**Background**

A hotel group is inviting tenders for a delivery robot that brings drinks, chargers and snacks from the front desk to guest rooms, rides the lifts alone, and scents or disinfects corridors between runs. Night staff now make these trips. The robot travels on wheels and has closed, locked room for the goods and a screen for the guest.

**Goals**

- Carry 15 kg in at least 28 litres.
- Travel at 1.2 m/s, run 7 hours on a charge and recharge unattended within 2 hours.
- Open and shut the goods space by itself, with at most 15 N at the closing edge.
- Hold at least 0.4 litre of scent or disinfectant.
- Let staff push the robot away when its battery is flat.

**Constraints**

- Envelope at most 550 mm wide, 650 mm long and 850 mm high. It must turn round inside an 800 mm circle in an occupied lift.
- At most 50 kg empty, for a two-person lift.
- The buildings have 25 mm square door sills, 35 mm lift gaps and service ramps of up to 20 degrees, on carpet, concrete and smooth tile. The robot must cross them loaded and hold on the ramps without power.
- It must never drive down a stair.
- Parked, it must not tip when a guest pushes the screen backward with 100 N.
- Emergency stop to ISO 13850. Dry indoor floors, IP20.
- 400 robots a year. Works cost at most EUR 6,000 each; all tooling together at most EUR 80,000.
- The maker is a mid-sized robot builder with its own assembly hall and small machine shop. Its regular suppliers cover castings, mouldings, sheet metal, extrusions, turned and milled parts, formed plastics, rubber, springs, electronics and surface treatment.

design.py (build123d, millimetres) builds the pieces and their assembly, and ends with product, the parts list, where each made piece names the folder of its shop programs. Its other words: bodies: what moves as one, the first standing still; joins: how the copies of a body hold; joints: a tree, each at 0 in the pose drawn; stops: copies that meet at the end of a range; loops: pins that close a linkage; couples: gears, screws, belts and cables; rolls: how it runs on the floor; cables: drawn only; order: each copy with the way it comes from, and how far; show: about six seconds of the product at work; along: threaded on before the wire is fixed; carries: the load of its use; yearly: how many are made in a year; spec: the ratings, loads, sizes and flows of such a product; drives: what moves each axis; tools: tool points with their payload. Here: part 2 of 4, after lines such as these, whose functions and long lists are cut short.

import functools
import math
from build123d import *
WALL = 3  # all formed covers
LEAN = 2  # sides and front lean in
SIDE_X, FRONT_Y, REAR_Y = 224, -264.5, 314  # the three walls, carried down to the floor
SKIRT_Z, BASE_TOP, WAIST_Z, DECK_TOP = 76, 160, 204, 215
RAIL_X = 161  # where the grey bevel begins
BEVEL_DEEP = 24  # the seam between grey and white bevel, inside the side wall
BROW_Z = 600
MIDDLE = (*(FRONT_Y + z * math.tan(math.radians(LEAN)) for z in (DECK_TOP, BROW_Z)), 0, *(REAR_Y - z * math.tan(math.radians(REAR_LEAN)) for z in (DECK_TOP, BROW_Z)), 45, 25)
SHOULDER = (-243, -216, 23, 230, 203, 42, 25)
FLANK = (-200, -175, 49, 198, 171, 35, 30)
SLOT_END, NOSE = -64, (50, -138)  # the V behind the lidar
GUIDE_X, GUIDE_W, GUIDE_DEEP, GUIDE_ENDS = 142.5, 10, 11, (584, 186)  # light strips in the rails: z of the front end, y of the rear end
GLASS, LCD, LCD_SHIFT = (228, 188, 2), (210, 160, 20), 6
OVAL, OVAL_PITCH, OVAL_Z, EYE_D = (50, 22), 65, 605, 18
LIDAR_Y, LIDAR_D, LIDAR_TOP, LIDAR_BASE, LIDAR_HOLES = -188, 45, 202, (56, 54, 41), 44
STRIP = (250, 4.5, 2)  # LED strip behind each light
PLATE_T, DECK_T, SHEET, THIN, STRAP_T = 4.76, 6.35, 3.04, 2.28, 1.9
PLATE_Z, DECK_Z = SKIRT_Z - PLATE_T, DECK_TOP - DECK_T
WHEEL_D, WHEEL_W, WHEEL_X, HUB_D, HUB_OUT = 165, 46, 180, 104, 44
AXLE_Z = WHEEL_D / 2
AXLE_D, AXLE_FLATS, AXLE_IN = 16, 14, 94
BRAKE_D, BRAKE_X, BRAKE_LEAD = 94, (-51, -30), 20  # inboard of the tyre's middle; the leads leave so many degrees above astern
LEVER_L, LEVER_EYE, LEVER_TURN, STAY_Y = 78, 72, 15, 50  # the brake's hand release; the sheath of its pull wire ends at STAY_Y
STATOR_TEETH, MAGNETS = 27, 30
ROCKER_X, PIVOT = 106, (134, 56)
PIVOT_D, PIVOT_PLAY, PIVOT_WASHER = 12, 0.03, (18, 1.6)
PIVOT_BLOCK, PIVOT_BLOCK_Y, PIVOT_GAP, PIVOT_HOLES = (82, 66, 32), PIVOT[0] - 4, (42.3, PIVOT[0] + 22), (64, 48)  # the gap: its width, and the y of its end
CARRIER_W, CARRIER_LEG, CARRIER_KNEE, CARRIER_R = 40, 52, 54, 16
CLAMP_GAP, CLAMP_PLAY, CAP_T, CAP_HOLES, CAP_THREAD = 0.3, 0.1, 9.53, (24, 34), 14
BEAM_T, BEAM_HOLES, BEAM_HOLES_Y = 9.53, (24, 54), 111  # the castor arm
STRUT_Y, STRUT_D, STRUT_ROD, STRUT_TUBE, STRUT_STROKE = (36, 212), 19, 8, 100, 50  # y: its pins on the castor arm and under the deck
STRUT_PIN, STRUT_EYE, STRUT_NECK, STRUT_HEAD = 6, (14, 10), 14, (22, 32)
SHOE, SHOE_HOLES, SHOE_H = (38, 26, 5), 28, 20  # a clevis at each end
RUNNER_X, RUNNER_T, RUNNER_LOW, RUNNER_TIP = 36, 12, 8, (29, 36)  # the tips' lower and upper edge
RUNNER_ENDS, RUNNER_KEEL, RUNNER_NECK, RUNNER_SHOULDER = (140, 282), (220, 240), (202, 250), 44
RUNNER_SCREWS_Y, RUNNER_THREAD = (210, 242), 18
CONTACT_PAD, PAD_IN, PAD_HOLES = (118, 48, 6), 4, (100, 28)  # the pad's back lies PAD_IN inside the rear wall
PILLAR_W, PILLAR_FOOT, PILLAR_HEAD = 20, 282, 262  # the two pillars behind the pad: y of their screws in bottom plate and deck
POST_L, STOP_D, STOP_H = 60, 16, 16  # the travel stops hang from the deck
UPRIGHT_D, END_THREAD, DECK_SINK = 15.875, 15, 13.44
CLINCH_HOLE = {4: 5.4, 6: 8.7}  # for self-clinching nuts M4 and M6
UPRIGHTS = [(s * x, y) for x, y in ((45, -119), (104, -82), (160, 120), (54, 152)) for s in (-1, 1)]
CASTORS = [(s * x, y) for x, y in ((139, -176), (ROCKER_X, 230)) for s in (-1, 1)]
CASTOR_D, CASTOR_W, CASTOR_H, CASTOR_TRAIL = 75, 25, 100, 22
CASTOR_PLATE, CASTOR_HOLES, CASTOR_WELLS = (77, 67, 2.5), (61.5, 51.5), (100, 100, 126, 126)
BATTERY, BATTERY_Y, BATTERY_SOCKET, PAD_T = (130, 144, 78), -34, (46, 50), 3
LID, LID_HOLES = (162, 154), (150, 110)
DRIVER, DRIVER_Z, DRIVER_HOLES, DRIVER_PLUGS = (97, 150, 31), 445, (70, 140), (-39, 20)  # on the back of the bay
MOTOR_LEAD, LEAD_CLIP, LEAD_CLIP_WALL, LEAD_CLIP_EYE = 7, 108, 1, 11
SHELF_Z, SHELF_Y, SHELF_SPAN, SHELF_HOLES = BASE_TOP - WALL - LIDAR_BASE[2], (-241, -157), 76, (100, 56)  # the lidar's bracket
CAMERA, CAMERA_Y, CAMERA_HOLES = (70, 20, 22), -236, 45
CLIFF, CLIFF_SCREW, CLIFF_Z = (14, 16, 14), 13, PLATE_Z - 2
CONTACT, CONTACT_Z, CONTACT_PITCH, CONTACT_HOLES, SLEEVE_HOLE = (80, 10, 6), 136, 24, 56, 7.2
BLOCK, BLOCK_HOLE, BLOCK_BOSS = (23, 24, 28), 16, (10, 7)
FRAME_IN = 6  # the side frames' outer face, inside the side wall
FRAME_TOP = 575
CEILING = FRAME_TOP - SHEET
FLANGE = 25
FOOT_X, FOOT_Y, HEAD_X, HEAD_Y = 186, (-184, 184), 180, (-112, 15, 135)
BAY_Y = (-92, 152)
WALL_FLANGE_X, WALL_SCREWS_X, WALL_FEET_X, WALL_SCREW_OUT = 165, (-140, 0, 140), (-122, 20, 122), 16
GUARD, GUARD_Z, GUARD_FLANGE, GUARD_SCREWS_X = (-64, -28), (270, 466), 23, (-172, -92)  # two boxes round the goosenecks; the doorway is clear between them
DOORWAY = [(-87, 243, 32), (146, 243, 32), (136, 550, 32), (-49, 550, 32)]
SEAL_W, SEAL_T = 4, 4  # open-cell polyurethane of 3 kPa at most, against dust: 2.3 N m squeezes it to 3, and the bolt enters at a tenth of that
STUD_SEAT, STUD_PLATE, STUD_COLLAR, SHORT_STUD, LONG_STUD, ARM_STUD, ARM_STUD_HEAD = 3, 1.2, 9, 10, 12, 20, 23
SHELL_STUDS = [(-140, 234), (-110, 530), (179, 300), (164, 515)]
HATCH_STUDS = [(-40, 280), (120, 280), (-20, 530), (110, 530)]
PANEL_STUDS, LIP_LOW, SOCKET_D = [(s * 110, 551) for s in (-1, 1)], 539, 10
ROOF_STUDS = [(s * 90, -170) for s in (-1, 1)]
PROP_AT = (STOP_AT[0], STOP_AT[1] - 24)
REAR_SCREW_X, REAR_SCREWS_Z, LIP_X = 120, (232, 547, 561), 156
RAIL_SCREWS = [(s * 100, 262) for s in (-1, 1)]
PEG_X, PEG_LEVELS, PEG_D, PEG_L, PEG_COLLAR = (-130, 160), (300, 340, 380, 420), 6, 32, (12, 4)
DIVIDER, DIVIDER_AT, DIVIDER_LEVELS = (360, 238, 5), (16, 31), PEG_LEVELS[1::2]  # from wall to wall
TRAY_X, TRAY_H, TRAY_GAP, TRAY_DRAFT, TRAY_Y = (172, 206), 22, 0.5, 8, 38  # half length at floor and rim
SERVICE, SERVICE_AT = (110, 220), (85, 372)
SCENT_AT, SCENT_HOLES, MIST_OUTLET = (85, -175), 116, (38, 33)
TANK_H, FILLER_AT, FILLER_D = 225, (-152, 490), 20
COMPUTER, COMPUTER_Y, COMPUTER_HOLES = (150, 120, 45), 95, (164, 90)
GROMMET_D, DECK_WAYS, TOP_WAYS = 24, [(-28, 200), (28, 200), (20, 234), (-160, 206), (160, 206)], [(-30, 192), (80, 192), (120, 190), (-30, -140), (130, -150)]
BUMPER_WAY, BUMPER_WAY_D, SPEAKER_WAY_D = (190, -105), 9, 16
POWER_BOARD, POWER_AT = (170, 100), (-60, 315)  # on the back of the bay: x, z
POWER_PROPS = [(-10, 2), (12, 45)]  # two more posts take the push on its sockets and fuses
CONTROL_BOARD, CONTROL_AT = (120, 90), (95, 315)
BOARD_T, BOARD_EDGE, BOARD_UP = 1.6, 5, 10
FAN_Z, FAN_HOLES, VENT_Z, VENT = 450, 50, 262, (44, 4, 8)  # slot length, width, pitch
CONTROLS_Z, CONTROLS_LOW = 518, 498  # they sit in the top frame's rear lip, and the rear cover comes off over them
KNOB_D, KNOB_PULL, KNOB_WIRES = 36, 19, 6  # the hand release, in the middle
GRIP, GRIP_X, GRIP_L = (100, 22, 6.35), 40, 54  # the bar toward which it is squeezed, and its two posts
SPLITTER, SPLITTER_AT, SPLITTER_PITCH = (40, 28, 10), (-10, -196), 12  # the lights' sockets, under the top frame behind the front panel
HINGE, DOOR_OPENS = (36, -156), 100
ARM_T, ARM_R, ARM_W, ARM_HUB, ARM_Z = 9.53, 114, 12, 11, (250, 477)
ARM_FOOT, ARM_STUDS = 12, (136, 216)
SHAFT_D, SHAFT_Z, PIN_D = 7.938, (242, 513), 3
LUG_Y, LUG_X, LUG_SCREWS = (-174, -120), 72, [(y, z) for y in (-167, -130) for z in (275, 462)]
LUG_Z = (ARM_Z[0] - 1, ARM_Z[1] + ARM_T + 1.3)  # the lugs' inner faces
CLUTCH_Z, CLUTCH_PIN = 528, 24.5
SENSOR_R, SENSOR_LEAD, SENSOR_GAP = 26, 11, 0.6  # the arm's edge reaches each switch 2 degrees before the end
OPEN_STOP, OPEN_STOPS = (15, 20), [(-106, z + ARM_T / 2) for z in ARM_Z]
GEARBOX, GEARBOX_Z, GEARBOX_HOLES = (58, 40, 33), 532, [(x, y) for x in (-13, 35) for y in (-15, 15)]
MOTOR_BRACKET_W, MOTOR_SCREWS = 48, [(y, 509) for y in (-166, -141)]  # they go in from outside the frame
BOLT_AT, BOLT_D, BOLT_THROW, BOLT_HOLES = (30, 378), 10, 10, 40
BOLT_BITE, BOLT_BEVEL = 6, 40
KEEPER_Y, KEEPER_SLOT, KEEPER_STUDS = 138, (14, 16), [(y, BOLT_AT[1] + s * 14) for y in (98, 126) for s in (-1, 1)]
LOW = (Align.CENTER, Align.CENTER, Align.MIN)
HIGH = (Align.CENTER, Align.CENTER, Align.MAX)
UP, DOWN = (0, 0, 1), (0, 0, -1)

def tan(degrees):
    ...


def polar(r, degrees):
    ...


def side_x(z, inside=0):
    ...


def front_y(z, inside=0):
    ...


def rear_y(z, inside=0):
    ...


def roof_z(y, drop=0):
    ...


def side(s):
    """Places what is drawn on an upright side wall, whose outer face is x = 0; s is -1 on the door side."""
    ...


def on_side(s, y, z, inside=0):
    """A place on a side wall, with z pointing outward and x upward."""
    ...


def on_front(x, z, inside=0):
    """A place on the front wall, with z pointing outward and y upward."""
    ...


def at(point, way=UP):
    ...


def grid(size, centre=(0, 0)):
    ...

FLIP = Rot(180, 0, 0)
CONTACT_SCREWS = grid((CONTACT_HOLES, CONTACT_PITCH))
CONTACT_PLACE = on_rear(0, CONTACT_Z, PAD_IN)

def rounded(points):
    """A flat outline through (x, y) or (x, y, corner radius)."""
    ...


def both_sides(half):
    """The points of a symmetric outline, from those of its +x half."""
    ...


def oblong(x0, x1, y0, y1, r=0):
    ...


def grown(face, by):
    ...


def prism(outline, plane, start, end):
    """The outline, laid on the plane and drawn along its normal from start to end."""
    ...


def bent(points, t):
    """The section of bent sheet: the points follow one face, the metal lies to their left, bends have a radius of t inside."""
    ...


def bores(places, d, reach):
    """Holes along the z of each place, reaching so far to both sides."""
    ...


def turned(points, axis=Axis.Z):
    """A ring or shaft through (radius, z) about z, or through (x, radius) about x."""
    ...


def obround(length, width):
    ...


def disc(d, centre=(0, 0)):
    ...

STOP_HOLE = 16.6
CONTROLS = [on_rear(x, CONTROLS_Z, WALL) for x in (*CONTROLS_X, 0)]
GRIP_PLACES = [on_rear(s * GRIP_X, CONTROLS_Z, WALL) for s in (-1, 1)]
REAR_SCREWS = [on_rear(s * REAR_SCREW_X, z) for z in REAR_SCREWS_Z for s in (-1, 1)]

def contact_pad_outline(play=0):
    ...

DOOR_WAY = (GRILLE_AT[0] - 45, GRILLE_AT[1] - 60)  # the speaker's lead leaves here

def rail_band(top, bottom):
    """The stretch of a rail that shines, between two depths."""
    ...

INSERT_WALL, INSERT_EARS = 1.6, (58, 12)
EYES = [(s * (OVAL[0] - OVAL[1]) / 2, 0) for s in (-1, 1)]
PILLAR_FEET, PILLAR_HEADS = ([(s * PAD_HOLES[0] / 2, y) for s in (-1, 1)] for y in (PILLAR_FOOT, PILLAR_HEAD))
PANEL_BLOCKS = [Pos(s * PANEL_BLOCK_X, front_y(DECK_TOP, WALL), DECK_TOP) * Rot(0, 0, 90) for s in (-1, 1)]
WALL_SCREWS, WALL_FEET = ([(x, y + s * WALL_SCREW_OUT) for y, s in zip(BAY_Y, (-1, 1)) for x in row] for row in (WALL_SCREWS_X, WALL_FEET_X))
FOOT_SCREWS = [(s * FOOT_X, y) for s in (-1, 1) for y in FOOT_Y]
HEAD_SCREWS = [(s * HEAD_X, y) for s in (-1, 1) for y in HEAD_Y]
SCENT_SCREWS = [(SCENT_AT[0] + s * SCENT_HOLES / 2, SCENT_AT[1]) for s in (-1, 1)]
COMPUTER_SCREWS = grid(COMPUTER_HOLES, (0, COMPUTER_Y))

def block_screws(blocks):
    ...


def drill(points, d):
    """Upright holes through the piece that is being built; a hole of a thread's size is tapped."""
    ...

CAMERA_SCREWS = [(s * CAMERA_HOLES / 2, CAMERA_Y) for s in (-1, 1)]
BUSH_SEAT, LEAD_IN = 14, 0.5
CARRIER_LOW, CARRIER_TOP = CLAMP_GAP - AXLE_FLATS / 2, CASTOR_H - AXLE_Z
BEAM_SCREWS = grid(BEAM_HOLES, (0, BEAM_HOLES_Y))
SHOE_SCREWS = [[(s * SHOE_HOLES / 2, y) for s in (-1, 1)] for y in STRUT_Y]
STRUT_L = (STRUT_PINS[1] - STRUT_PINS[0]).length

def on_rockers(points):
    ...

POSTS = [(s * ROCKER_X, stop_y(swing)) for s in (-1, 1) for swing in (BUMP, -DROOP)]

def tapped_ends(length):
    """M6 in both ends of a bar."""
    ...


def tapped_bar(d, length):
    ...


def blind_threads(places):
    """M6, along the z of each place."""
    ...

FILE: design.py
def carrier_outline():
    y, low = PIVOT[0], PIVOT[1] - AXLE_Z - CARRIER_R
    return rounded([(-CARRIER_LEG / 2, CARRIER_LOW), (CARRIER_KNEE, CARRIER_LOW, CARRIER_R), (y - CARRIER_R / 2, low, CARRIER_R), (y + CARRIER_R, low, CARRIER_R),
                    (y + CARRIER_R, CARRIER_TOP), (-CARRIER_LEG / 2, CARRIER_TOP)])


def make_carrier():
    """The axle's upper flat bears in its slot. The pivot lies low, so that the wheel's pull hardly tilts the rocker. The origin is on the axle."""
    with BuildPart() as carrier:
        with BuildSketch(Plane.YZ):
            add(carrier_outline())
            with Locations((PIVOT[0], PIVOT[1] - AXLE_Z)):
                Circle(BUSH_SEAT / 2, mode=Mode.SUBTRACT)
        extrude(amount=CARRIER_W / 2, both=True)
        chamfer(carrier.edges().filter_by(GeomType.CIRCLE).filter_by(lambda e: e.is_closed), LEAD_IN)
        with Locations((0, 0, AXLE_FLATS / 2)):
            Box(2 * CARRIER_W, AXLE_D + CLAMP_PLAY, 30, align=HIGH, mode=Mode.SUBTRACT)
        add(blind_threads([Pos(*p, CARRIER_LOW) for p in grid(CAP_HOLES)] + [Pos(*p, CARRIER_TOP) * FLIP for p in BEAM_SCREWS]), mode=Mode.SUBTRACT)
    return carrier.part


def make_castor_arm():
    """Screwed on the carrier; the rear castor hangs under its broad end, the runner under its wing. The left one is the right one turned over."""
    half, y, (wide, long, _) = CARRIER_W / 2, CASTORS[-1][1], (v / 2 for v in CASTOR_PLATE)
    wing, (front, rear) = ROCKER_X - RUNNER_X, RUNNER_NECK
    outline = both_sides([(half, -CARRIER_LEG / 2, 3), (half, PIVOT[0] + CARRIER_R, 40), (wide, y - long, 40), (wide, y + long, 6)])
    outline[2:3] = [(wing + 8, front, 10), (wing + 8, rear + 2, 6)]
    with BuildPart() as arm:
        with BuildSketch():
            add(rounded(outline))
        extrude(amount=BEAM_T / 2, both=True)
        add(drill(BEAM_SCREWS, 6.6) + drill(grid(CASTOR_HOLES, (0, y)), 6) + drill(SHOE_SCREWS[0], 5) + drill([(wing, v) for v in RUNNER_SCREWS_Y], 5.5), mode=Mode.SUBTRACT)
    return arm.part


def make_runner():
    """Slippery acetal; its toe rises at 15 degrees, and its neck bears on the castor arm."""
    (toe, heel), (low, high), (front, rear) = RUNNER_ENDS, RUNNER_TIP, RUNNER_NECK
    thread = turned([(0, 0), (2.5, 0), (2.5, RUNNER_THREAD), (2.1, RUNNER_THREAD), (2.1, RUNNER_THREAD + 3), (0, RUNNER_THREAD + 4.2)])
    with BuildPart() as runner:
        with BuildSketch(Plane.YZ):
            add(rounded([(toe, low, 2), *[(y, RUNNER_LOW, 20) for y in RUNNER_KEEL], (heel, low, 2), (heel, high, 2), (rear, RUNNER_SHOULDER, 6),
                         (rear, CASTOR_H), (front, CASTOR_H), (front, RUNNER_SHOULDER, 6), (toe, high, 2)]))
        extrude(amount=RUNNER_T / 2, both=True)
        add([Pos(0, y, CASTOR_H) * FLIP * thread for y in RUNNER_SCREWS_Y], mode=Mode.SUBTRACT)
    return runner.part


def pivot_block_outline():
    x, y, gap = PIVOT_BLOCK[0] / 2, PIVOT_BLOCK[1] / 2, PIVOT_GAP[0] / 2
    return rounded(both_sides([(gap, PIVOT_GAP[1] - PIVOT_BLOCK_Y, 5), (gap, -y, 2), (x, -y, 4), (x, y, 4)]))


def make_pivot_block():
    """A fork under the bottom plate; both eyes are reamed in one pass."""
    with BuildPart() as block:
        with BuildSketch():
            add(pivot_block_outline())
        extrude(amount=-PIVOT_BLOCK[2])
        add(bores([at((0, PIVOT[0] - PIVOT_BLOCK_Y, PIVOT[1] - PLATE_Z), (1, 0, 0))], PIVOT_D, PIVOT_BLOCK[0]), mode=Mode.SUBTRACT)
        chamfer(block.edges().filter_by(lambda e: e.is_closed).sort_by(Axis.X)[-1], LEAD_IN)
        add(blind_threads([Pos(*p) * FLIP for p in grid(PIVOT_HOLES)]), mode=Mode.SUBTRACT)
    return block.part


def make_axle_cap():
    with BuildPart() as cap:
        with BuildSketch():
            RectangleRounded(CARRIER_W, CARRIER_LEG, 5)
        extrude(amount=CAP_T)
        add(drill(grid(CAP_HOLES), 6.6), mode=Mode.SUBTRACT)
    return cap.part


def block_hole():
    return turned([(0, 0), (2.51, 0), (2.45, BLOCK_BOSS[1]), (0, BLOCK_BOSS[1])])  # an insert is melted in


def make_fixing_block():
    """Bonded inside a cover: its back, x = 0, leans with the wall."""
    length, width, high = BLOCK
    taper = lambda z: z * tan(0.75)
    slab = lambda z, x, y0, y1: Pos(0, 0, z) * oblong(z * tan(LEAN), x, y0 + taper(z), y1 - taper(z)).outer_wire()
    half, rib = width / 2, 1.9
    bodies = [Solid.make_loft([slab(z, x, y0, y1) for z, x in ends], ruled=True) for ends, y0, y1 in (
        (((0, length), (2.4, length - 0.05)), -half, half),
        (((0, 3), (high, 2.6)), -half, half),
        (((0, length - 1), (high - 4, 2.6)), -half, rib - half),
        (((0, length - 1), (high - 4, 2.6)), half - rib, half))]
    with BuildPart() as block:
        add(bodies)
        with Locations((BLOCK_HOLE, 0)):
            Cone(BLOCK_BOSS[0] / 2, BLOCK_BOSS[0] / 2 - 0.12, BLOCK_BOSS[1], align=LOW)
            add(block_hole(), mode=Mode.SUBTRACT)
        floor = block.faces().filter_by(Plane.XY).sort_by_distance((BLOCK_HOLE / 2, 0, 2.4))[0]
        fillet(floor.edges().filter_by(lambda e: e.center().X < length - 2 and abs(e.center().Y) < half - 1), 0.8)
    return block.part


def make_contact_pad():
    """Insulates the contacts; it is screwed to the pillars, and stands free in the base cover's window."""
    with BuildPart() as pad:
        with BuildSketch():
            add(contact_pad_outline())
        extrude(amount=CONTACT_PAD[2])
        add(drill(CONTACT_SCREWS + grid(PAD_HOLES), SLEEVE_HOLE), mode=Mode.SUBTRACT)
    return pad.part


def make_contact_pillar():
    """Leads the dock's push into bottom plate and deck."""
    section = bent([(PILLAR_FOOT - 8, SKIRT_Z), *[(rear_y(z, PAD_IN), z) for z in (SKIRT_Z, DECK_Z)], (PILLAR_HEAD - 8, DECK_Z)], SHEET)
    nuts = [Pos(0, PILLAR_FOOT, SKIRT_Z), Pos(0, PILLAR_HEAD, DECK_Z), *[CONTACT_PLACE * Pos(0, s * PAD_HOLES[1] / 2) for s in (-1, 1)]]
    with BuildPart() as pillar:
        add(prism(section, Plane.YZ, -PILLAR_W / 2, PILLAR_W / 2))
        add(bores(nuts, CLINCH_HOLE[4], 5), mode=Mode.SUBTRACT)
    return pillar.part


def make_charging_contact():
    with BuildPart() as contact:
        with BuildSketch():
            SlotOverall(*CONTACT[:2])
        extrude(amount=CONTACT[2])
        add(drill([(s * CONTACT_HOLES / 2, 0) for s in (-1, 1)], 4), mode=Mode.SUBTRACT)
    return contact.part


# ================= Upper frame but for the deck's edge =================
def make_deck():
    """Its edge is the black line over the lidar slot; behind the slot it lies inside the covers."""
    x, inside = side_x(DECK_TOP), WALL + 1.5
    outline = rounded(both_sides([(RAIL_X, MIDDLE[0], 8), (x - BEVEL_DEEP, SHOULDER[0], 15), (x, FLANK[0], 15), (x, SLOT_END - 1, 2), (x - inside, SLOT_END - 1, 2),
                                  (x - inside, FLANK[3] - 2, 10), (x - BEVEL_DEEP - 3, SHOULDER[3] - 4, 10), (RAIL_X - 2, MIDDLE[3] - inside, 10)]))
    with BuildPart() as deck:
        with BuildSketch(Plane.XY.offset(DECK_Z)):
            add(outline)
            with Locations(*DECK_WAYS):
                Circle(GROMMET_D / 2, mode=Mode.SUBTRACT)
        extrude(amount=DECK_T)
        with Locations(*[(*p, DECK_TOP) for p in POSTS + UPRIGHTS]):
            CounterSinkHole(3.3, DECK_SINK / 2, counter_sink_angle=90)
        add(drill(WALL_FEET + FOOT_SCREWS + SCENT_SCREWS + RAIL_SCREWS, 4) + drill(PILLAR_HEADS, 4.5) + drill(on_rockers(SHOE_SCREWS[1]), 5.5), mode=Mode.SUBTRACT)
        add(drill(block_screws(PANEL_BLOCKS), 7.5), mode=Mode.SUBTRACT)  # the front panel hooks in here with two screw heads
    return deck.part


def make_battery_lid():
    """Screwed under the bottom plate; it carries the battery."""
    with BuildPart() as lid:
        with BuildSketch():
            RectangleRounded(*LID, 8)
        extrude(amount=-THIN)
        add(drill(grid(LID_HOLES), 4.5), mode=Mode.SUBTRACT)
    return lid.part


def on_wall(s, outline):
    """The outline, drawn on a side wall, as a cutter through the side frame."""
    return [side(s) * p for p in prism(outline, Plane.YZ, -14, 14)]


def side_frame(s, windows, clinched):
    section = bent([(s * x, z) for x, z in [(FOOT_X - 9, DECK_TOP), (side_x(DECK_TOP, FRAME_IN), DECK_TOP), (side_x(CEILING, FRAME_IN), CEILING), (HEAD_X - 9, CEILING)][::s]], SHEET)
    ends = [(FLANK[0] + 6, FLANK[3] - 4), (FLANK[1] + 2, FLANK[4] + 2)]
    edge = [(DECK_TOP - 1, ends[0]), (DECK_TOP + 15, ends[0]), (CEILING - 15, ends[1]), (CEILING + 1, ends[1])]
    outline = rounded([(y[0], z) for z, y in edge] + [(y[1], z) for z, y in edge[::-1]])
    with BuildPart() as frame:
        add(prism(section, Plane.XZ, -250, 250))
        add(prism(outline, Plane.YZ, -250, 250), mode=Mode.INTERSECT)
        add(on_wall(s, windows), mode=Mode.SUBTRACT)
        add(bores([on_side(s, *p, FRAME_IN) for p in SHELL_STUDS], SOCKET_D, 5) + bores([on_side(s, *p, FRAME_IN) for p in clinched], CLINCH_HOLE[4], 5), mode=Mode.SUBTRACT)
        add(bores([Pos(s * FOOT_X, y, DECK_TOP) for y in FOOT_Y], 4.5, 5) + bores([Pos(s * HEAD_X, y, CEILING) for y in HEAD_Y], CLINCH_HOLE[4], 5), mode=Mode.SUBTRACT)
    return frame.part


SPEAKER_WAY = (-118, DOOR_WAY[1])
SPEAKER_RUN = [(-112, 268), (-80, 268), (-66, DOOR_WAY[1])]  # behind the hatch the speaker's wires pass under the end of the LED strip


def make_door_frame():
    return side_frame(-1, Sketch([rounded(DOORWAY), *[disc(4.5, p) for p in OPEN_STOPS + MOTOR_SCREWS]]), LUG_SCREWS)


def make_hatch_frame():
    """Closes the bay's far end."""
    return side_frame(1, Sketch([disc(4.5, p) for p in HATCH_STUDS] + [disc(SPEAKER_WAY_D, SPEAKER_WAY), disc(STOP_HOLE, FILLER_AT)]), [])


def on_bay(k, x, z):
    """A place on the bay's face of its front (0) or rear (1) wall, with z pointing into the bay and y upward."""
    return Pos(x, BAY_Y[k], z) * Rot(0, 0, 180 * (1 - k)) * Rot(90, 0, 0)


def pegs(walls, levels=PEG_LEVELS):
    """A divider lies on two pegs in the front wall and two in the rear wall."""
    return [on_bay(k, x, z) for z in levels for k in walls for x in PEG_X]


def bay_wall(k, windows, clinched, plain):
    s, y = 2 * k - 1, BAY_Y[k]
    section = bent([(y + s * FLANGE, DECK_TOP), (y, DECK_TOP), (y, CEILING), (y + s * FLANGE, CEILING)][::-s], THIN)
    low, high, wide = DECK_TOP + 9, CEILING - 9, lambda z: side_x(z, FRAME_IN + SHEET + 0.6)
    outline = rounded(both_sides([(WALL_FLANGE_X, DECK_TOP - 1), (WALL_FLANGE_X, low, 2), (wide(low), low), (wide(high), high), (WALL_FLANGE_X, high, 2), (WALL_FLANGE_X, CEILING + 1)]))
    with BuildPart() as wall:
        add(prism(section, Plane.YZ, -250, 250))
        add(prism(outline - windows, Plane.XZ, -250, 250), mode=Mode.INTERSECT)
        add(bores(clinched, CLINCH_HOLE[4], 4) + plain, mode=Mode.SUBTRACT)
        for row, z, d in ((WALL_FEET_X, DECK_TOP, 4.5), (WALL_FEET_X, CEILING, 9), (WALL_SCREWS_X, CEILING, CLINCH_HOLE[4])):  # the driver reaches the foot through the head
            add(bores([Pos(x, y + s * WALL_SCREW_OUT, z) for x in row], d, 4), mode=Mode.SUBTRACT)
    return wall.part


FLAP_SCREWS = [on_bay(0, SERVICE_AT[0], SERVICE_AT[1] + s * (SERVICE[1] / 2 + 9)) for s in (-1, 1)]
GUARD_SCREWS = [on_bay(0, x, z + s * (GUARD_FLANGE - 8)) for z, s in zip(GUARD_Z, (1, -1)) for x in GUARD_SCREWS_X]
BOLT_PLACE = on_bay(1, *tuple(on_side(-1, 0, BOLT_AT[1], BOLT_AT[0]).position)[::2])
BOLT_SCREWS = [BOLT_PLACE * Pos(0, s * BOLT_HOLES / 2) for s in (-1, 1)]
BOARD_PLACES = [on_bay(1, *centre) * Pos(0, 0, -BOARD_UP) * Rot(0, 180, 0) for centre in (POWER_AT, CONTROL_AT)]
DRIVER_PLACE = on_bay(1, 0, DRIVER_Z) * Pos(0, 0, -THIN) * Rot(0, 180, 0) * Rot(0, 0, 90)
DRIVER_SCREWS = [on_bay(1, *p) for p in grid(DRIVER_HOLES[::-1], (0, DRIVER_Z))]
LEAD_SCREWS = [on_bay(1, s * LEAD_CLIP, DRIVER_Z - LEAD_CLIP_EYE) for s in (-1, 1)]


def board_holes(size):
    return grid([v - 2 * BOARD_EDGE for v in size]) + POWER_PROPS * (size == POWER_BOARD)


BOARD_POSTS = [place * Pos(*p) for place, size in zip(BOARD_PLACES, (POWER_BOARD, CONTROL_BOARD)) for p in board_holes(size)]


def make_front_wall():
    """The goosenecks swing through its two slots; the scent tank comes out through its window; its foot is notched over the deck's screws."""
    slots = [oblong(-250, GUARD[0], z - 10, z + ARM_T + 7, 4) for z in ARM_Z]
    notches = bores([Pos(*p, DECK_TOP) for p in UPRIGHTS[:2]], DECK_SINK + 2, 4)
    return bay_wall(0, [*slots, Pos(*SERVICE_AT) * oblong(-SERVICE[0] / 2, SERVICE[0] / 2, -SERVICE[1] / 2, SERVICE[1] / 2, 10)], FLAP_SCREWS + GUARD_SCREWS + pegs([0]), notches)


def arm_guard(z, rim):
    """Keeps goods and hands out of a gooseneck's sweep: a level face at z, two skirts that reach to the rim, and a flange on the front wall."""
    (x, y), wall, s = GUARD, BAY_Y[0] + THIN, 1 if rim < z else -1
    relief, door = 2 * THIN + 0.3, -side_x(z + GUARD_FLANGE, FRAME_IN + SHEET + 0.6)
    across = bent([(y, rim), (y, z), (wall, z), (wall, z + s * GUARD_FLANGE)][::s], THIN)
    along = bent([(x, rim), (x, z), (x - GUARD_FLANGE, z)][::s], THIN)
    with BuildPart() as guard:
        add(prism(across, Plane.YZ, door, x - relief))
        add(prism(along, Plane.XZ, relief - y, -wall - relief))
        add(prism(oblong(-SIDE_X, -side_x(z, WALL + ARM_FOOT + 4), y - 10, 0, 1), Plane.XY, DECK_TOP, CEILING), mode=Mode.SUBTRACT)  # the arm's foot passes here
        add(bores(GUARD_SCREWS, 4.5, 4), mode=Mode.SUBTRACT)
    return guard.part


def make_lower_guard():
    return arm_guard(GUARD_Z[0], DECK_TOP + 9)


def make_upper_guard():
    return arm_guard(GUARD_Z[1], CEILING - 9)


def make_rear_wall():
    clinched = BOLT_SCREWS + DRIVER_SCREWS + LEAD_SCREWS + pegs([1])
    return bay_wall(1, [disc(BOLT_D + 6, tuple(BOLT_PLACE.position)[::2])], clinched, bores([p * Pos(0, 0, -BOARD_UP) for p in BOARD_POSTS], 4.2, 4))


def make_top_frame():
    front, rear = (lambda z: front_y(z, WALL + STUD_SEAT)), (lambda z: rear_y(z, WALL))
    section = bent([(rear(CONTROLS_LOW), CONTROLS_LOW), (rear(FRAME_TOP), FRAME_TOP), (front(FRAME_TOP), FRAME_TOP), (front(LIP_LOW), LIP_LOW)], SHEET)
    wide = side_x(FRAME_TOP, FRAME_IN + 2)
    outline = rounded(both_sides([(LIP_X, -300), (LIP_X, -222, 6), (wide, FLANK[1] + 2, 6), (wide, FLANK[4] - 4, 6), (LIP_X, 204, 6), (LIP_X, 300)]))
    lip = lambda p: p * Pos(0, 0, -WALL - SHEET)
    with BuildPart() as frame:
        add(prism(section, Plane.YZ, -250, 250))
        add(prism(outline - [disc(GROMMET_D, p) for p in TOP_WAYS], Plane.XY, DECK_TOP, BROW_Z), mode=Mode.INTERSECT)
        add(drill(WALL_SCREWS + HEAD_SCREWS, 4.5) + drill(ROOF_STUDS, SOCKET_D) + drill([PROP_AT], 6.6) + drill(COMPUTER_SCREWS, CLINCH_HOLE[4]), mode=Mode.SUBTRACT)
        add(bores([lip(on_front(*p)) for p in PANEL_STUDS], SOCKET_D, 5) + bores([lip(p) for p in REAR_SCREWS[2:]], CLINCH_HOLE[4], 4), mode=Mode.SUBTRACT)
        add(bores(CONTROLS, STOP_HOLE, 5) + bores(GRIP_PLACES, 6.6, 5), mode=Mode.SUBTRACT)
    return frame.part


PROP_L = roof_z(PROP_AT[1] - 4, WALL) - FRAME_TOP - 2.8  # its rubber pad, 3 high, presses on the roof


def make_roof_prop():
    """Takes a blow on the stop button off the top cover."""
    with BuildPart() as prop:
        Cylinder(UPRIGHT_D / 2, PROP_L, align=LOW)
        chamfer(prop.edges().filter_by(GeomType.CIRCLE), 0.5)
        add(tapped_ends(PROP_L)[0], mode=Mode.SUBTRACT)
    return prop.part


def make_grip_post():
    return tapped_bar(UPRIGHT_D, GRIP_L)


def make_grip_bar():
    """The palm pushes here, while the fingers draw the hand release's knob toward it."""
    with BuildPart() as bar:
        with BuildSketch():
            RectangleRounded(*GRIP[:2], 8)
        extrude(amount=GRIP[2])
        for k in (0, -1):
            fillet(bar.faces().sort_by(Axis.Z)[k].edges(), 2.5)
        with Locations(*[(s * GRIP_X, 0, GRIP[2]) for s in (-1, 1)]):
            CounterSinkHole(3.3, DECK_SINK / 2, counter_sink_angle=90)
    return bar.part


def make_rear_rail():
    high = REAR_SCREWS_Z[0] + 10
    section = bent([(RAIL_SCREWS[0][1] - 9, DECK_TOP), (rear_y(DECK_TOP, WALL), DECK_TOP), (rear_y(high, WALL), high)], SHEET)
    with BuildPart() as rail:
        add(prism(section, Plane.YZ, -REAR_SCREW_X - 12, REAR_SCREW_X + 12))
        add(drill(RAIL_SCREWS + PILLAR_HEADS, 4.5) + bores(REAR_SCREWS[:2], CLINCH_HOLE[4], 8), mode=Mode.SUBTRACT)
    return rail.part


@functools.cache
def tray_body(wall=0):
    """The spill tray's outside, or with a wall its room, running on past the rim. Its ends flare over the side frames' feet."""
    flare = (TRAY_X[1] - TRAY_X[0]) / TRAY_H

    def ring(z):
        x, inset = TRAY_X[0] + flare * z - wall * math.hypot(1, flare), TRAY_GAP + (TRAY_H - z) * tan(TRAY_DRAFT) + wall * math.hypot(1, tan(TRAY_DRAFT))
        front, rear, (step_x, step_y) = BAY_Y[0] + inset, BAY_Y[1] - inset, (v + inset for v in GUARD)
        return Wire.make_polygon([(*p, z) for p in ((x, front + THIN), (x, rear), (-x, rear), (-x, step_y), (step_x, step_y), (step_x, front + THIN))])

    with BuildPart(mode=Mode.PRIVATE) as tray:
        add(Solid.make_loft([ring(wall), ring(TRAY_H + 10)], ruled=True))
        hollow, *corners = tray.edges().group_by(Axis.Z)[1].sort_by_distance((*GUARD, TRAY_H))
        fillet(corners, 10 - wall)
        fillet(tray.edges().sort_by_distance(hollow.center())[0], 5 + wall)
        fillet(tray.faces().sort_by(Axis.Z)[0].edges(), 7 - wall)
    return tray.part


def make_spill_tray():
    """Covers the bay's whole floor; a bead of silicone seals its rim to the walls."""
    outer, inner = tray_body(), tray_body(WALL)
    with BuildPart() as tray:
        add(outer)
        add(inner, mode=Mode.SUBTRACT)
        split(bisect_by=Plane.XY.offset(TRAY_H), keep=Keep.BOTTOM)
    return tray.part


def make_divider():
    """Lies on four pegs, whose heads stand in its slots; with the pegs screwed out it tilts, and comes out through the doorway."""
    heads = [(p * Pos(0, 0, PEG_L - PEG_COLLAR[1] / 2)).position - Vector(DIVIDER_AT) for p in pegs([0, 1], DIVIDER_LEVELS[:1])]
    with BuildPart() as divider:
        with BuildSketch():
            RectangleRounded(*DIVIDER[:2], 8)
            with Locations(*[(p.X, p.Y) for p in heads]):
                RectangleRounded(PEG_COLLAR[0] + 1, PEG_COLLAR[1] + 2, 1, mode=Mode.SUBTRACT)
            with Locations((22 - DIVIDER[0] / 2, 0)):
                SlotOverall(70, 18, rotation=90, mode=Mode.SUBTRACT)  # finger grip
        extrude(amount=DIVIDER[2])
    return divider.part


def make_service_flap():
    with BuildPart() as flap:
        with BuildSketch():
            RectangleRounded(SERVICE[0] + 16, SERVICE[1] + 36, 10)
        extrude(amount=WALL)
        add(drill([(0, s * (SERVICE[1] / 2 + 9)) for s in (-1, 1)], 4.5), mode=Mode.SUBTRACT)
    return flap.part


def bare_board(size):
    with BuildPart() as board:
        Box(*size, BOARD_T, align=LOW)
        add(drill(board_holes(size), 3.2), mode=Mode.SUBTRACT)
    return board.part


def make_power_board():
    return bare_board(POWER_BOARD)


def make_controller_board():
    return bare_board(CONTROL_BOARD)


# ================= Door drive =================
FRAME_FACE = FRAME_IN + SHEET
DOOR_FACE = WALL  # arms and keeper lie on the door plate
SENSORS = [(HINGE[0] + SENSOR_R * math.sin(math.radians(a)), HINGE[1] + SENSOR_R * math.cos(math.radians(a))) for a in (DOOR_OPENS + SENSOR_LEAD, -SENSOR_LEAD)]  # shut, open
PIN_Z = [*(z + ARM_T / 2 for z in ARM_Z), CLUTCH_Z - CLUTCH_PIN, LUG_Z[1] + 6.1]  # the last pin stops the shaft on its bush, and shows how the other holes lie


def make_door_seal():
    with BuildPart() as seal:
        add(prism(grown(rounded(DOORWAY), 1 + SEAL_W) - grown(rounded(DOORWAY), 1), Plane.YZ, FRAME_IN - SEAL_T, FRAME_IN))
    return seal.part


def make_gooseneck():
    """Reaches round the edge of the doorway, so that no hinge shows. The origin is on the shaft."""
    foot, turn = DOOR_FACE - HINGE[0], 90 - DOOR_OPENS
    with BuildPart() as arm:
        with BuildSketch():
            Circle(ARM_R + ARM_W / 2)
            Circle(ARM_R - ARM_W / 2, mode=Mode.SUBTRACT)
            Polygon((0, 0), polar(200, turn), (200, 200), (foot, 200), (foot, 0), align=None, mode=Mode.INTERSECT)
            add(oblong(0, ARM_R, -ARM_W / 2, ARM_W / 2).rotate(Axis.Z, turn))
            with Locations(polar(ARM_R, turn)):
                Circle(ARM_W / 2 + 1)
            Circle(ARM_HUB)
            add(rounded([(foot, ARM_R - 3), (foot + ARM_FOOT + 4, ARM_R - 3), (foot + ARM_FOOT + 4, ARM_R + 4), (foot + ARM_FOOT, ARM_R + 8, 4), (foot + ARM_FOOT, ARM_STUDS[1] + 8, 2), (foot, ARM_STUDS[1] + 8, 2)]))
            Circle(4, mode=Mode.SUBTRACT)
        extrude(amount=ARM_T)
        chamfer(arm.edges().filter_by(lambda e: e.is_closed).sort_by(Axis.Z)[-1], LEAD_IN)
        add(bores([at((foot + ARM_FOOT / 2, y, ARM_T / 2), (1, 0, 0)) for y in ARM_STUDS], 4.5, ARM_FOOT), mode=Mode.SUBTRACT)
        add(bores([at((0, 0, ARM_T / 2), (0, 1, 0))], PIN_D, ARM_HUB + 1), mode=Mode.SUBTRACT)
    return arm.part


def make_hinge_shaft():
    with BuildPart() as shaft:
        with Locations((0, 0, SHAFT_Z[0])):
            Cylinder(SHAFT_D / 2, SHAFT_Z[1] - SHAFT_Z[0], align=LOW)
        chamfer(shaft.edges().filter_by(GeomType.CIRCLE), 2 * LEAD_IN)
        add(bores([at((0, 0, z), (0, 1, 0)) for z in PIN_Z], PIN_D, SHAFT_D), mode=Mode.SUBTRACT)
    return shaft.part

def make_hinge_bracket():
    low, high = LUG_Z[0] - SHEET, LUG_Z[1] + SHEET
    section = bent([(LUG_X, high), (FRAME_FACE, high), (FRAME_FACE, low), (LUG_X, low)], SHEET)
    with BuildPart() as bracket:
        add(prism(section, Plane.XZ, -LUG_Y[1], -LUG_Y[0]))
        add(drill([HINGE], 10) + bores([Pos(*p, high) for p in SENSORS], 5, 5), mode=Mode.SUBTRACT)
        add(bores([at((FRAME_FACE, *p), (1, 0, 0)) for p in LUG_SCREWS], 4.5, 5), mode=Mode.SUBTRACT)
    return bracket.part


def make_motor_bracket():
    section = bent([(HINGE[0] + GEARBOX_HOLES[-1][0] + 8, GEARBOX_Z), (FRAME_FACE, GEARBOX_Z), (FRAME_FACE, MOTOR_SCREWS[0][1] - 9)], SHEET)
    with BuildPart() as bracket:
        add(prism(section, Plane.XZ, -HINGE[1] - MOTOR_BRACKET_W / 2, -HINGE[1] + MOTOR_BRACKET_W / 2))
        add(drill([HINGE], 14) + drill([(HINGE[0] + x, HINGE[1] + y) for x, y in GEARBOX_HOLES], 4.5), mode=Mode.SUBTRACT)
        add(bores([at((FRAME_FACE, *p), (1, 0, 0)) for p in MOTOR_SCREWS], CLINCH_HOLE[4], 5), mode=Mode.SUBTRACT)
    return bracket.part


def make_keeper():
    section = bent([(BOLT_AT[0] + 13, KEEPER_Y), (DOOR_FACE, KEEPER_Y), (DOOR_FACE, KEEPER_STUDS[0][0] - 8)], SHEET)
    with BuildPart() as keeper:
        add(prism(section, Plane.XY, BOLT_AT[1] - 22, BOLT_AT[1] + 22))
        add(prism(Pos(*BOLT_AT) * oblong(*(s * v / 2 for v in KEEPER_SLOT for s in (-1, 1)), 1.5), Plane.XZ, -KEEPER_Y - 5, -KEEPER_Y + 5), mode=Mode.SUBTRACT)
        add(bores([at((DOOR_FACE, *p), (1, 0, 0)) for p in KEEPER_STUDS], 4.5, 5), mode=Mode.SUBTRACT)
    return keeper.part


# ================= Bought units =================
def about_x(*points):
    return turned(points, Axis.X)


def ring_x(x0, x1, r0, r1):
    return about_x((x0, r0), (x1, r0), (x1, r1), (x0, r1))


def one(*shapes, less=()):
    with BuildPart() as part:
        add(shapes)
        if less:
            add(less, mode=Mode.SUBTRACT)
    return part.part


def rod(d, z0, z1, centre=(0, 0)):
    return Solid.make_cylinder(d / 2, z1 - z0, Plane((*centre, z0)))


def brick(x, y, z0, z1, r=0, centre=(0, 0)):
    return prism(Pos(*centre) * oblong(-x / 2, x / 2, -y / 2, y / 2, r), Plane.XY, z0, z1)[0]


def hexagon(flats, z0, z1):
    return prism(rounded([polar(flats / math.sqrt(3), 60 * k) for k in range(6)]), Plane.XY, z0, z1)[0]


# Hub motor with brake, 6.5 inch
HUB_BEARINGS, HUB_STACK, HUB_GAP_R, HUB_RIM_R = (-27, 30), 13, 55.5, 66
HUB_YOKE_R = 62  # the steel ring behind the magnets returns their flux; the shell is cast round it


def make_hub_axle():
    shaft = about_x((-AXLE_IN, 4.5), (-AXLE_IN, AXLE_D / 2 - 0.5), (0.5 - AXLE_IN, AXLE_D / 2), (-31, AXLE_D / 2), (-31, 8.5), (-17, 8.5), (-17, 11), (30, 11), (30, 8.5), (40, 8.5), (40, 0), (-10, 0), (-10, 4.5))
    flats = [Pos(BRAKE_X[0] - 33, 0, s * (AXLE_FLATS / 2 + 5)) * Solid.make_box(60, 30, 10, Plane((-30, -15, -5))) for s in (-1, 1)]
    return one(shaft, less=flats)


def make_hub_stator():
    with BuildPart() as stator:
        with BuildSketch(Plane.YZ):
            Circle(HUB_GAP_R - 0.3)
            Circle(HUB_GAP_R - 3, mode=Mode.SUBTRACT)
            with PolarLocations(HUB_GAP_R, STATOR_TEETH, 180 / STATOR_TEETH):
                Rectangle(8, 2.5, mode=Mode.SUBTRACT)
            with PolarLocations(44, STATOR_TEETH):
                Rectangle(19, 4.4)
            Circle(36)
            Circle(11, mode=Mode.SUBTRACT)
            with PolarLocations(22, 6):
                Circle(7, mode=Mode.SUBTRACT)
        extrude(amount=HUB_STACK, both=True)
    return stator.part


def make_hub_winding():
    coil = oblong(-4, 4, -HUB_STACK - 4, HUB_STACK + 4, 3.5) - oblong(-2.2, 2.2, -HUB_STACK, HUB_STACK)
    coils = [prism(coil, Plane(origin=(0, 0, 0), x_dir=(0, 1, 0), z_dir=UP), 36.5, 51.5)[0].rotate(Axis.X, 360 * k / STATOR_TEETH - 90) for k in range(STATOR_TEETH)]
    return one(ring_x(-HUB_STACK - 3, -HUB_STACK - 1, 33, 38), *coils)


def make_hub_encoder():
    return one(ring_x(22, 23.6, 11, 30))


def make_hub_magnets():
    with BuildPart() as magnets:
        with BuildSketch(Plane.YZ):
            Circle(HUB_YOKE_R)
            Circle(HUB_GAP_R + 0.3, mode=Mode.SUBTRACT)
            with PolarLocations(HUB_GAP_R, MAGNETS):
                Rectangle(6, 1, mode=Mode.SUBTRACT)
        extrude(amount=HUB_STACK, both=True)
    return magnets.part


def make_hub_shell():
    half, bore, cap = WHEEL_W / 2, HUB_GAP_R + 4, HUB_D / 2
    return one(about_x((-half + 3, bore), (half - 4, bore), (half - 4, cap - 4), (HUB_OUT - 4, cap - 4), (HUB_OUT - 4, 21), (HUB_BEARINGS[1], 21), (HUB_BEARINGS[1], 17.5), (HUB_OUT - 4, 17.5),
                       (HUB_OUT - 4, 13), (HUB_OUT - 2.5, 13), (HUB_OUT - 2.5, 0), (HUB_OUT, 0), (HUB_OUT, cap, 7), (half, cap), (half, HUB_RIM_R), (-half + 3, HUB_RIM_R)),
               less=[ring_x(-HUB_STACK, HUB_STACK, HUB_GAP_R, HUB_YOKE_R)])


def make_hub_cover():
    half = WHEEL_W / 2
    cover = about_x((-half + 3, HUB_RIM_R), (-half, HUB_RIM_R), (-half - 1, 23), (-29.5, 21), (-29.5, 8.7), (-27.5, 8.7), (-27.5, 15), (-27, 15), (-27, 17.5), (-17.5, 17.5), (-17.5, 21), (-half + 3, 22))
    return one(cover, *[at((-half + 1, *polar(62, 60 * k)), (-1, 0, 0)) * rod(6, 0, 3) for k in range(6)])


def make_hub_brake():
    """Fixed on the axle: springs clamp the disc whenever its coil is dead."""
    back, face = BRAKE_X
    return one(ring_x(back, face, AXLE_D / 2, BRAKE_D / 2), less=[ring_x(face - 4.4, face - 1.6, 0.1, 42), ring_x(face - 2, face + 1, 0.1, 22)])


def make_hub_brake_disc():
    return one(ring_x(BRAKE_X[1] - 4.3, BRAKE_X[1] - 1.7, 10, 41), ring_x(BRAKE_X[1] - 2, -29.5, 10, 20))


def make_hub_brake_lever():
    """Drawn astern by the hand release's wire, it lifts the brake; the brake's springs bring it back."""
    return one(ring_x(-1.2, 1.2, AXLE_D / 2 + 0.1, 20), *prism(oblong(-6, 6, 15, LEVER_L, 5), Plane.YZ, -1.2, 1.2))


def make_hub_brake_stay():
    """Stands on the brake's rim; the wire's sheath bears on its eye."""
    eye = at((0, STAY_Y, LEVER_EYE), (0, 1, 0))
    blade = rounded([(16, 20), (32, 14), (STAY_Y + 6, LEVER_EYE), (STAY_Y - 6, LEVER_EYE)]) - disc(BRAKE_D)
    return one(*prism(blade, Plane.YZ, -1.3, 1.3), eye * rod(8, -6, 6), less=[eye * rod(4.2, -9, 9)])


def strut_eye():  # the pin lies along x, the strut along +z
    d, w = STRUT_EYE
    return prism(disc(d) + oblong(-d / 2, d / 2, 0, STRUT_NECK) - disc(STRUT_PIN + 0.1), Plane.YZ, -w / 2, w / 2)[0]


def make_strut_rod():
    """The solenoid in its head opens the piston's valve through the hollow rod."""
    piston = STRUT_L - STRUT_NECK - STRUT_TUBE + 10 + STRUT_STROKE / 2
    return one(strut_eye(), rod(STRUT_HEAD[0], STRUT_NECK, STRUT_NECK + STRUT_HEAD[1]), rod(STRUT_ROD, STRUT_NECK, piston), rod(STRUT_D - 2.1, piston, piston + 10))


def make_strut_tube():
    mouth = STRUT_NECK + STRUT_TUBE
    return one(strut_eye(), rod(STRUT_D, STRUT_NECK, mouth), less=[rod(STRUT_ROD + 0.1, mouth - 10, mouth), rod(STRUT_D - 2, mouth - 20 - STRUT_STROKE, mouth - 10)])


def strut_shoe(hole):
    gap, ear = STRUT_EYE[1] / 2 + 0.3, disc(16, (0, SHOE_H)) + rounded(both_sides([(12, 0), (8, SHOE_H)]))
    ears = prism(ear, Plane.YZ, gap, gap + 3) + prism(ear, Plane.YZ, -gap - 3, -gap)
    return one(brick(*SHOE[:2], 0, SHOE[2], 4), *ears, *bores([at((0, 0, SHOE_H), (1, 0, 0))], STRUT_PIN, gap + 3.5), less=drill([(s * SHOE_HOLES / 2, 0) for s in (-1, 1)], hole))


def make_hub_bearing_inner():
    return one(ring_x(0, 10, 8.5, 11.4))


def make_hub_bearing_outer():
    return one(ring_x(0, 10, 11.5, 17.5))


def make_hub_tyre():
    half, r = WHEEL_W / 2, WHEEL_D / 2
    return one(about_x((-half, HUB_RIM_R), (half, HUB_RIM_R), (half, r, 4), (-half, r, 4)))


# Castor: the plate's top is z = 0, the wheel stands toward -y
CASTOR_AXLE = Pos(0, -CASTOR_TRAIL, CASTOR_D / 2 - CASTOR_H)


def make_castor_plate():
    race = turned([(0, 0), (18, 0), (18, -CASTOR_PLATE[2]), (23, -6.5), (5, -6.5), (5, -14.2), (7.4, -14.2), (4.8, -16.6), (0, -16.6)])
    return one(brick(*CASTOR_PLATE[:2], -CASTOR_PLATE[2], 0, 6), race, less=drill(grid(CASTOR_HOLES), 6.6))


def make_castor_fork():
    with BuildPart() as fork:
        add(prism(oblong(-16.5, 16.5, -CASTOR_H - 10, -11.5, 5) - oblong(-14, 14, -CASTOR_H - 20, -14, 2.5), Plane.XZ, -80, 80))
        with BuildSketch(Plane.YZ):
            with Locations(tuple(CASTOR_AXLE.position)[1:]):
                Circle(9)
            with Locations((0, -16)):
                Rectangle(50, 9)
            make_hull()
        extrude(amount=20, both=True, mode=Mode.INTERSECT)
        add(turned([(0, -11.5), (25, -11.5), (23, -6.6), (0, -6.6)]))
        add(drill([(0, 0)], 10.2), mode=Mode.SUBTRACT)
        add(CASTOR_AXLE * about_x((-18, 0), (-18, 6), (-16, 6), (-16, 4), (16, 4), (16, 6), (18, 6), (18, 0)))
    return fork.part


def make_castor_wheel():
    half, r = CASTOR_W / 2, CASTOR_D / 2
    return one(CASTOR_AXLE * about_x((-13.8, 4.1), (13.8, 4.1), (13.8, 9), (half, 9), (half, r, 2), (-half, r, 2), (-half, 9), (-13.8, 9)))


def make_lidar_base():
    high = LIDAR_BASE[2]
    return one(brick(*LIDAR_BASE[:2], 0, high, 4), turned([(0, high), (4, high), (4, high + 20), (6, high + 20), (6, high + 23), (0, high + 23)]), less=[rod(3, 0, 6, p) for p in grid((LIDAR_HOLES, LIDAR_HOLES))])


def make_lidar_head():
    low, top = LIDAR_BASE[2] + 0.2, LIDAR_TOP - SHELF_Z
    head = turned([(4.05, low), (LIDAR_D / 2, low), (LIDAR_D / 2, top, 2), (0, top), (0, low + 23), (6.2, low + 23), (6.2, low + 19.7), (4.05, low + 19.7)])
    return one(head, less=[at((x, LIDAR_D / 2, low + 25), (0, 1, 0)) * rod(9, -4, 2) for x in (-6, 6)])


def make_depth_camera():
    lenses = [at((x, -CAMERA[1] / 2, CAMERA[2] / 2), (0, -1, 0)) * rod(10, -1, 1) for x in (-13, 13)]
    return one(brick(*CAMERA[:2], 0, CAMERA[2], 3), less=lenses + [rod(3, 0, 6, (x, 0)) for x, _ in CAMERA_SCREWS])


def make_cliff_sensor():
    return one(brick(*CLIFF[:2], 0, CLIFF[2], 2), brick(10, 12, 0, 2, 2, (0, CLIFF_SCREW - 1)), rod(8, -4, 0), less=drill([(0, CLIFF_SCREW)], 3.4))


def make_battery():
    case = brick(*BATTERY[:2], 0, BATTERY[2], 6)
    return one(case.fillet(3, case.faces().sort_by(Axis.Z)[-1].edges()), *[brick(24, 12, BATTERY[2], BATTERY[2] + 8, 1, p) for p in both_sides([BATTERY_SOCKET])])


def make_servo_driver():
    width, length, high = DRIVER
    plugs = [brick(10, 30, high - 12, high, 1, (s * (width / 2 - 5), y)) for s in (-1, 1) for y in DRIVER_PLUGS]
    plugs += [brick(30, 12, 2, 16, 1, (0, s * (length / 2 - 6))) for s in (-1, 1)]  # the motors'
    return one(brick(width, length, 0, 2, 3), brick(width - 16, length - 22, 2, high - 2, 2), *plugs, less=drill(grid(DRIVER_HOLES), 4.5))


def make_computer():
    length, width, high = COMPUTER
    fins = [brick(5, width + 2, high - 8, high + 1, 0, (10 * k, 0)) for k in range(-5, 6)]
    return one(brick(length, width, 0, high, 3), brick(length + 26, width - 16, 0, 2, 3), less=fins + drill(grid(COMPUTER_HOLES), 4.5) + [rod(6, high - 6, high, p) for p in AERIALS])


AERIALS = [(s * 66, 48) for s in (-1, 1)]


def make_aerial():
    return one(turned([(0, -5), (3, -5), (3, 0), (5, 0), (5, 14), (3.5, 60, 2), (0, 60)]))


CAMERA_EYE = Pos(0, 15 - GLASS[1] / 2) * obround(48, 22)


def make_display_glass():
    return one(brick(*GLASS[:2], 0, GLASS[2], 5), less=prism(CAMERA_EYE, Plane.XY, GLASS[2] - 0.5, GLASS[2] + 1))


def make_display_eye():
    return one(prism(CAMERA_EYE, Plane.XY, GLASS[2] - 0.5, GLASS[2])[0], less=[rod(10, GLASS[2] - 0.2, GLASS[2] + 1, tuple(CAMERA_EYE.center())[:2])])


def make_display_module():
    return one(brick(*LCD[:2], -6, 0, 3, (0, LCD_SHIFT)), brick(140, 90, -LCD[2], -6, 3, (0, LCD_SHIFT + 10)))


def make_sonar():
    back = -WALL - INSERT_WALL
    return one(brick(OVAL[0] + 4, OVAL[1] + 2, back - 1.6, back, 4), brick(10, 6, back - 7, back - 1.6), *[rod(EYE_D, back, -0.3, p) for p in EYES])


def make_floor_ranger():
    """Emitter and lens look out through the two eyes; it sees the floor from 0.93 m ahead."""
    back = -WALL - INSERT_WALL
    return one(brick(OVAL[0] + 4, OVAL[1] + 2, back - 1.6, back, 4), brick(44, 18, back - 7, back - 1.6, 2), *[rod(EYE_D, back, -0.3, p) for p in EYES])


def make_stop_body():
    return one(turned([(0, 4), (9.6, 4), (9.6, 9), (11.5, 9), (11.5, 0), (8, 0), (8, -12), (7.5, -12), (7.5, -34), (0, -34)]))


def make_stop_head():
    return one(turned([(0, 8), (9.5, 8), (9.5, 13), (13, 13), (15, 24, 2), (0, 24)]))


def make_push_button():
    return one(turned([(0, 2.6), (6, 2.6), (6, 2), (9.5, 2), (10, 0), (8, 0), (8, -12), (7.5, -12), (7.5, -26), (0, -26)]))


def make_nozzle():
    return one(turned([(2, 4), (9, 3), (10, 0), (8, 0), (8, -12), (6.5, -12), (6.5, -24), (4, -24), (4, -12), (3, -12), (3, 0)]))


def make_key_lock():
    return one(turned([(0, 3), (9, 3), (10, 0), (8, 0), (8, -12), (7.5, -12), (7.5, -28), (3, -28), (3, -32), (0, -32)]), less=[brick(2, 8, -16, 4), turned([(6, 2), (6.3, 2), (6.3, 4), (6, 4)])])


def make_release_case():
    return one(turned([(0, -36), (7.5, -36), (7.5, -12), (8, -12), (8, 0), (10, 0), (9, 3), (4.05, 3), (4.05, KNOB_PULL - 28), (6, KNOB_PULL - 28), (6, -32), (0, -32)]), less=[rod(4.2, -37, -31, (s * KNOB_WIRES / 2, 0)) for s in (-1, 1)])


def make_release_knob():
    return one(turned([(0, -32), (5.9, -32), (5.9, -28), (4, -28), (4, 20), (KNOB_D / 2, 24, 2), (KNOB_D / 2, 32, 3), (0, 32)]))


def splitter_socket(k):
    return (k // 2 - 1) * SPLITTER_PITCH, (k % 2 - 0.5) * SPLITTER_PITCH


def make_light_splitter():  # stuck on at z = 0, with the six leads' plugs in it
    return one(brick(*SPLITTER[:2], 0, SPLITTER[2], 2), *[brick(8, 6, SPLITTER[2], SPLITTER[2] + 8, 0.5, splitter_socket(k)) for k in range(6)])


def make_dock_receiver():
    return one(turned([(0, 5), (7, 5, 2.5), (7, 2), (10, 2), (10, 0), (8, 0), (8, -12), (7.5, -12), (7.5, -20), (0, -20)]))


def make_filler():
    r = FILLER_D / 2
    return one(turned([(5, FRAME_IN + 1), (r, FRAME_IN + 1, 0.8), (r, 0), (8, 0), (8, -12), (6.5, -12), (6.5, -24), (4, -24), (4, -12), (3, -12), (3, -4), (5, -4)]))


def make_panel_nut():
    return one(hexagon(19, 0, 3), less=drill([(0, 0)], 16))


def make_fan():
    with BuildPart() as fan:
        add(brick(60, 60, 0, 15, 4))
        add([rod(57, 2, 15), turned([(14.5, 0), (28.5, 0), (28.5, 2), (14.5, 2)])], mode=Mode.SUBTRACT)
        add([rod(29, 0, 14), *[Rot(0, 0, 120 * k) * brick(30, 3, 0, 2, 0, (15, 0)) for k in range(3)]])
        add([Rot(0, 0, 360 * k / 7) * Pos(20, 0, 8.5) * Rot(35, 0, 0) * brick(14, 13, -0.5, 0.5) for k in range(7)])
        add(drill(grid((FAN_HOLES, FAN_HOLES)), 4.3), mode=Mode.SUBTRACT)
    return fan.part


def make_speaker():
    return one(turned([(34, 0), (36, 0), (36, -2), (18, -6), (18, -10), (0, -10), (0, -3), (10, -3), (12, -4.5)]))


def make_led_module():
    return one(brick(*STRIP[:2], 0, STRIP[2], 0.5))


def make_rail_strip():
    return one(*prism(rail_band(GUIDE_DEEP, GUIDE_DEEP + STRIP[2]), Plane.YZ, -STRIP[1] / 2, STRIP[1] / 2))


def make_atomiser():
    return one(brick(100, 90, 0, 62, 10), brick(SCENT_HOLES + 14, 24, 0, 3, 4), rod(13, 62, 76, MIST_OUTLET), less=[rod(30, 44, 62), rod(8, 64, 76, MIST_OUTLET), *drill([(s * SCENT_HOLES / 2, 0) for s in (-1, 1)], 4.5)])


def make_scent_tank():
    """Filled through the hose tail on its top, beside which it is vented."""
    outside = [(15, 44), (15, 62), (34, 66, 3), (34, TANK_H, 8), (4, TANK_H), (4, TANK_H + 12)]
    inside = [(2.5, TANK_H + 12), (2.5, TANK_H - 1.5), (32.5, TANK_H - 1.5, 6.5), (32.5, 67.3, 2), (13.5, 63.3), (13.5, 44)]
    return one(turned(outside + inside), rod(10, TANK_H - 1, TANK_H + 5, (-16, 0)), less=[rod(2, TANK_H - 3, TANK_H + 6, (-16, 0))])


def make_gearbox():  # the mounting face is z = 0, the motor lies toward +x
    length, width, high = GEARBOX
    return one(brick(length, width, -high, 0, 3, (11, 0)), rod(13, 0, 1), less=[rod(8.1, 2 - high, 2), *[rod(4, -6, 0, p) for p in GEARBOX_HOLES]])


def make_door_motor():
    return one(Pos(0, 0, -GEARBOX[2] / 2) * about_x((40, 0), (40, 15.75), (92, 15.75, 1.5), (92, 6), (94.4, 6), (94.4, 0)))


def make_gearbox_shaft():
    return one(rod(8, 2.1 - GEARBOX[2], 15), less=[brick(8, 8, 3, 16, 0, (7, 0))])


def make_slip_clutch():
    """The Oldham disc under its upper hub takes up what the two brackets stand out of line."""
    body = turned([(4, 0), (10, 0), (10, 8), (12.5, 8), (12.5, 20), (10, 20), (10, 29), (4 + LEAD_IN, 29), (4, 29 - LEAD_IN)])
    return one(body, brick(2, 7, 0, 11, 0, (4, 0)), less=bores([at((0, 0, CLUTCH_PIN), (0, 1, 0))], PIN_D, 11))


SWITCH_TIP = ARM_Z[1] + ARM_T + SENSOR_GAP - LUG_Z[1] - SHEET


def make_door_switch():
    return one(rod(5, SWITCH_TIP, 22))


def make_open_stop():
    return one(rod(OPEN_STOP[0], 0, OPEN_STOP[1]), less=[rod(4, 0, 6)])


def make_travel_stop():  # the stud points to +z
    r = STOP_D / 2
    return one(turned([(0, -STOP_H), (r, -STOP_H, r - 0.01), (r, 0), (3, 0), (3, 10), (0, 10)]))


def make_bolt_solenoid():  # z = 0 lies on the wall, the bolt points to +z
    guide = brick(BOLT_D + 0.1, BOLT_D + 0.1, -8, 1)
    return one(brick(26, 28, -40, 0, 2), brick(26, BOLT_HOLES + 12, -2, 0, 2), less=[guide, rod(16, -11 - BOLT_THROW, -8), *drill([(0, s * BOLT_HOLES / 2) for s in (-1, 1)], 4.5)])


def make_bolt():
    """Square, and bevelled toward the door, which can so be pushed shut without power."""
    tip, r = THIN + BAY_Y[1] - KEEPER_Y + BOLT_BITE, BOLT_D / 2
    section = rounded([(-r, -8), (r, -8), (r, tip), (r - 0.5, tip), (-r, tip - (BOLT_D - 0.5) * tan(BOLT_BEVEL))])
    return one(*prism(section, Plane.XZ, -r, r), rod(15.6, -11, -8))


def flanged_bush(bore, outside, length, flange):
    r, o = bore / 2, outside / 2
    return one(turned([(r, 1), (flange / 2, 1), (flange / 2, 0), (o, 0), (o, 1.8 - length), (o - 0.45, 1 - length), (r, 1 - length)]))


def make_carrier_bush():
    return flanged_bush(PIVOT_D, BUSH_SEAT, 15, 20)


def make_hinge_bush():
    return flanged_bush(8, 10, 5.5, 15)


def grommet(d, length):
    r = d / 2
    return one(turned([(r - 2, 1.5, 1), (r + 2, 1.5), (r + 2, 0), (r, 0), (r, -length), (r - 2, -length, 1)]))


def make_grommet():
    return grommet(GROMMET_D, 7)


def make_small_grommet():
    return grommet(BUMPER_WAY_D, 5)


def make_thin_grommet():
    return grommet(SPEAKER_WAY_D, SHEET)


def make_cable_clip():  # stuck on at z = 0
    return one(prism(oblong(-15, 15, 0, 16, 2) - oblong(-13, 13, 1.5, 14.5, 1), Plane.XZ, -7, 7)[0])


def make_lead_clip():  # the lead runs along y, the screw stands toward -x
    r = MOTOR_LEAD / 2 + LEAD_CLIP_WALL
    section = disc(2 * r, (0, r)) + oblong(-LEAD_CLIP_EYE - 5, 0, 0, 2 * LEAD_CLIP_WALL) - disc(MOTOR_LEAD, (0, r))
    return one(*prism(section, Plane.XZ, -5, 5), less=drill([(-LEAD_CLIP_EYE, 0)], 4.4))
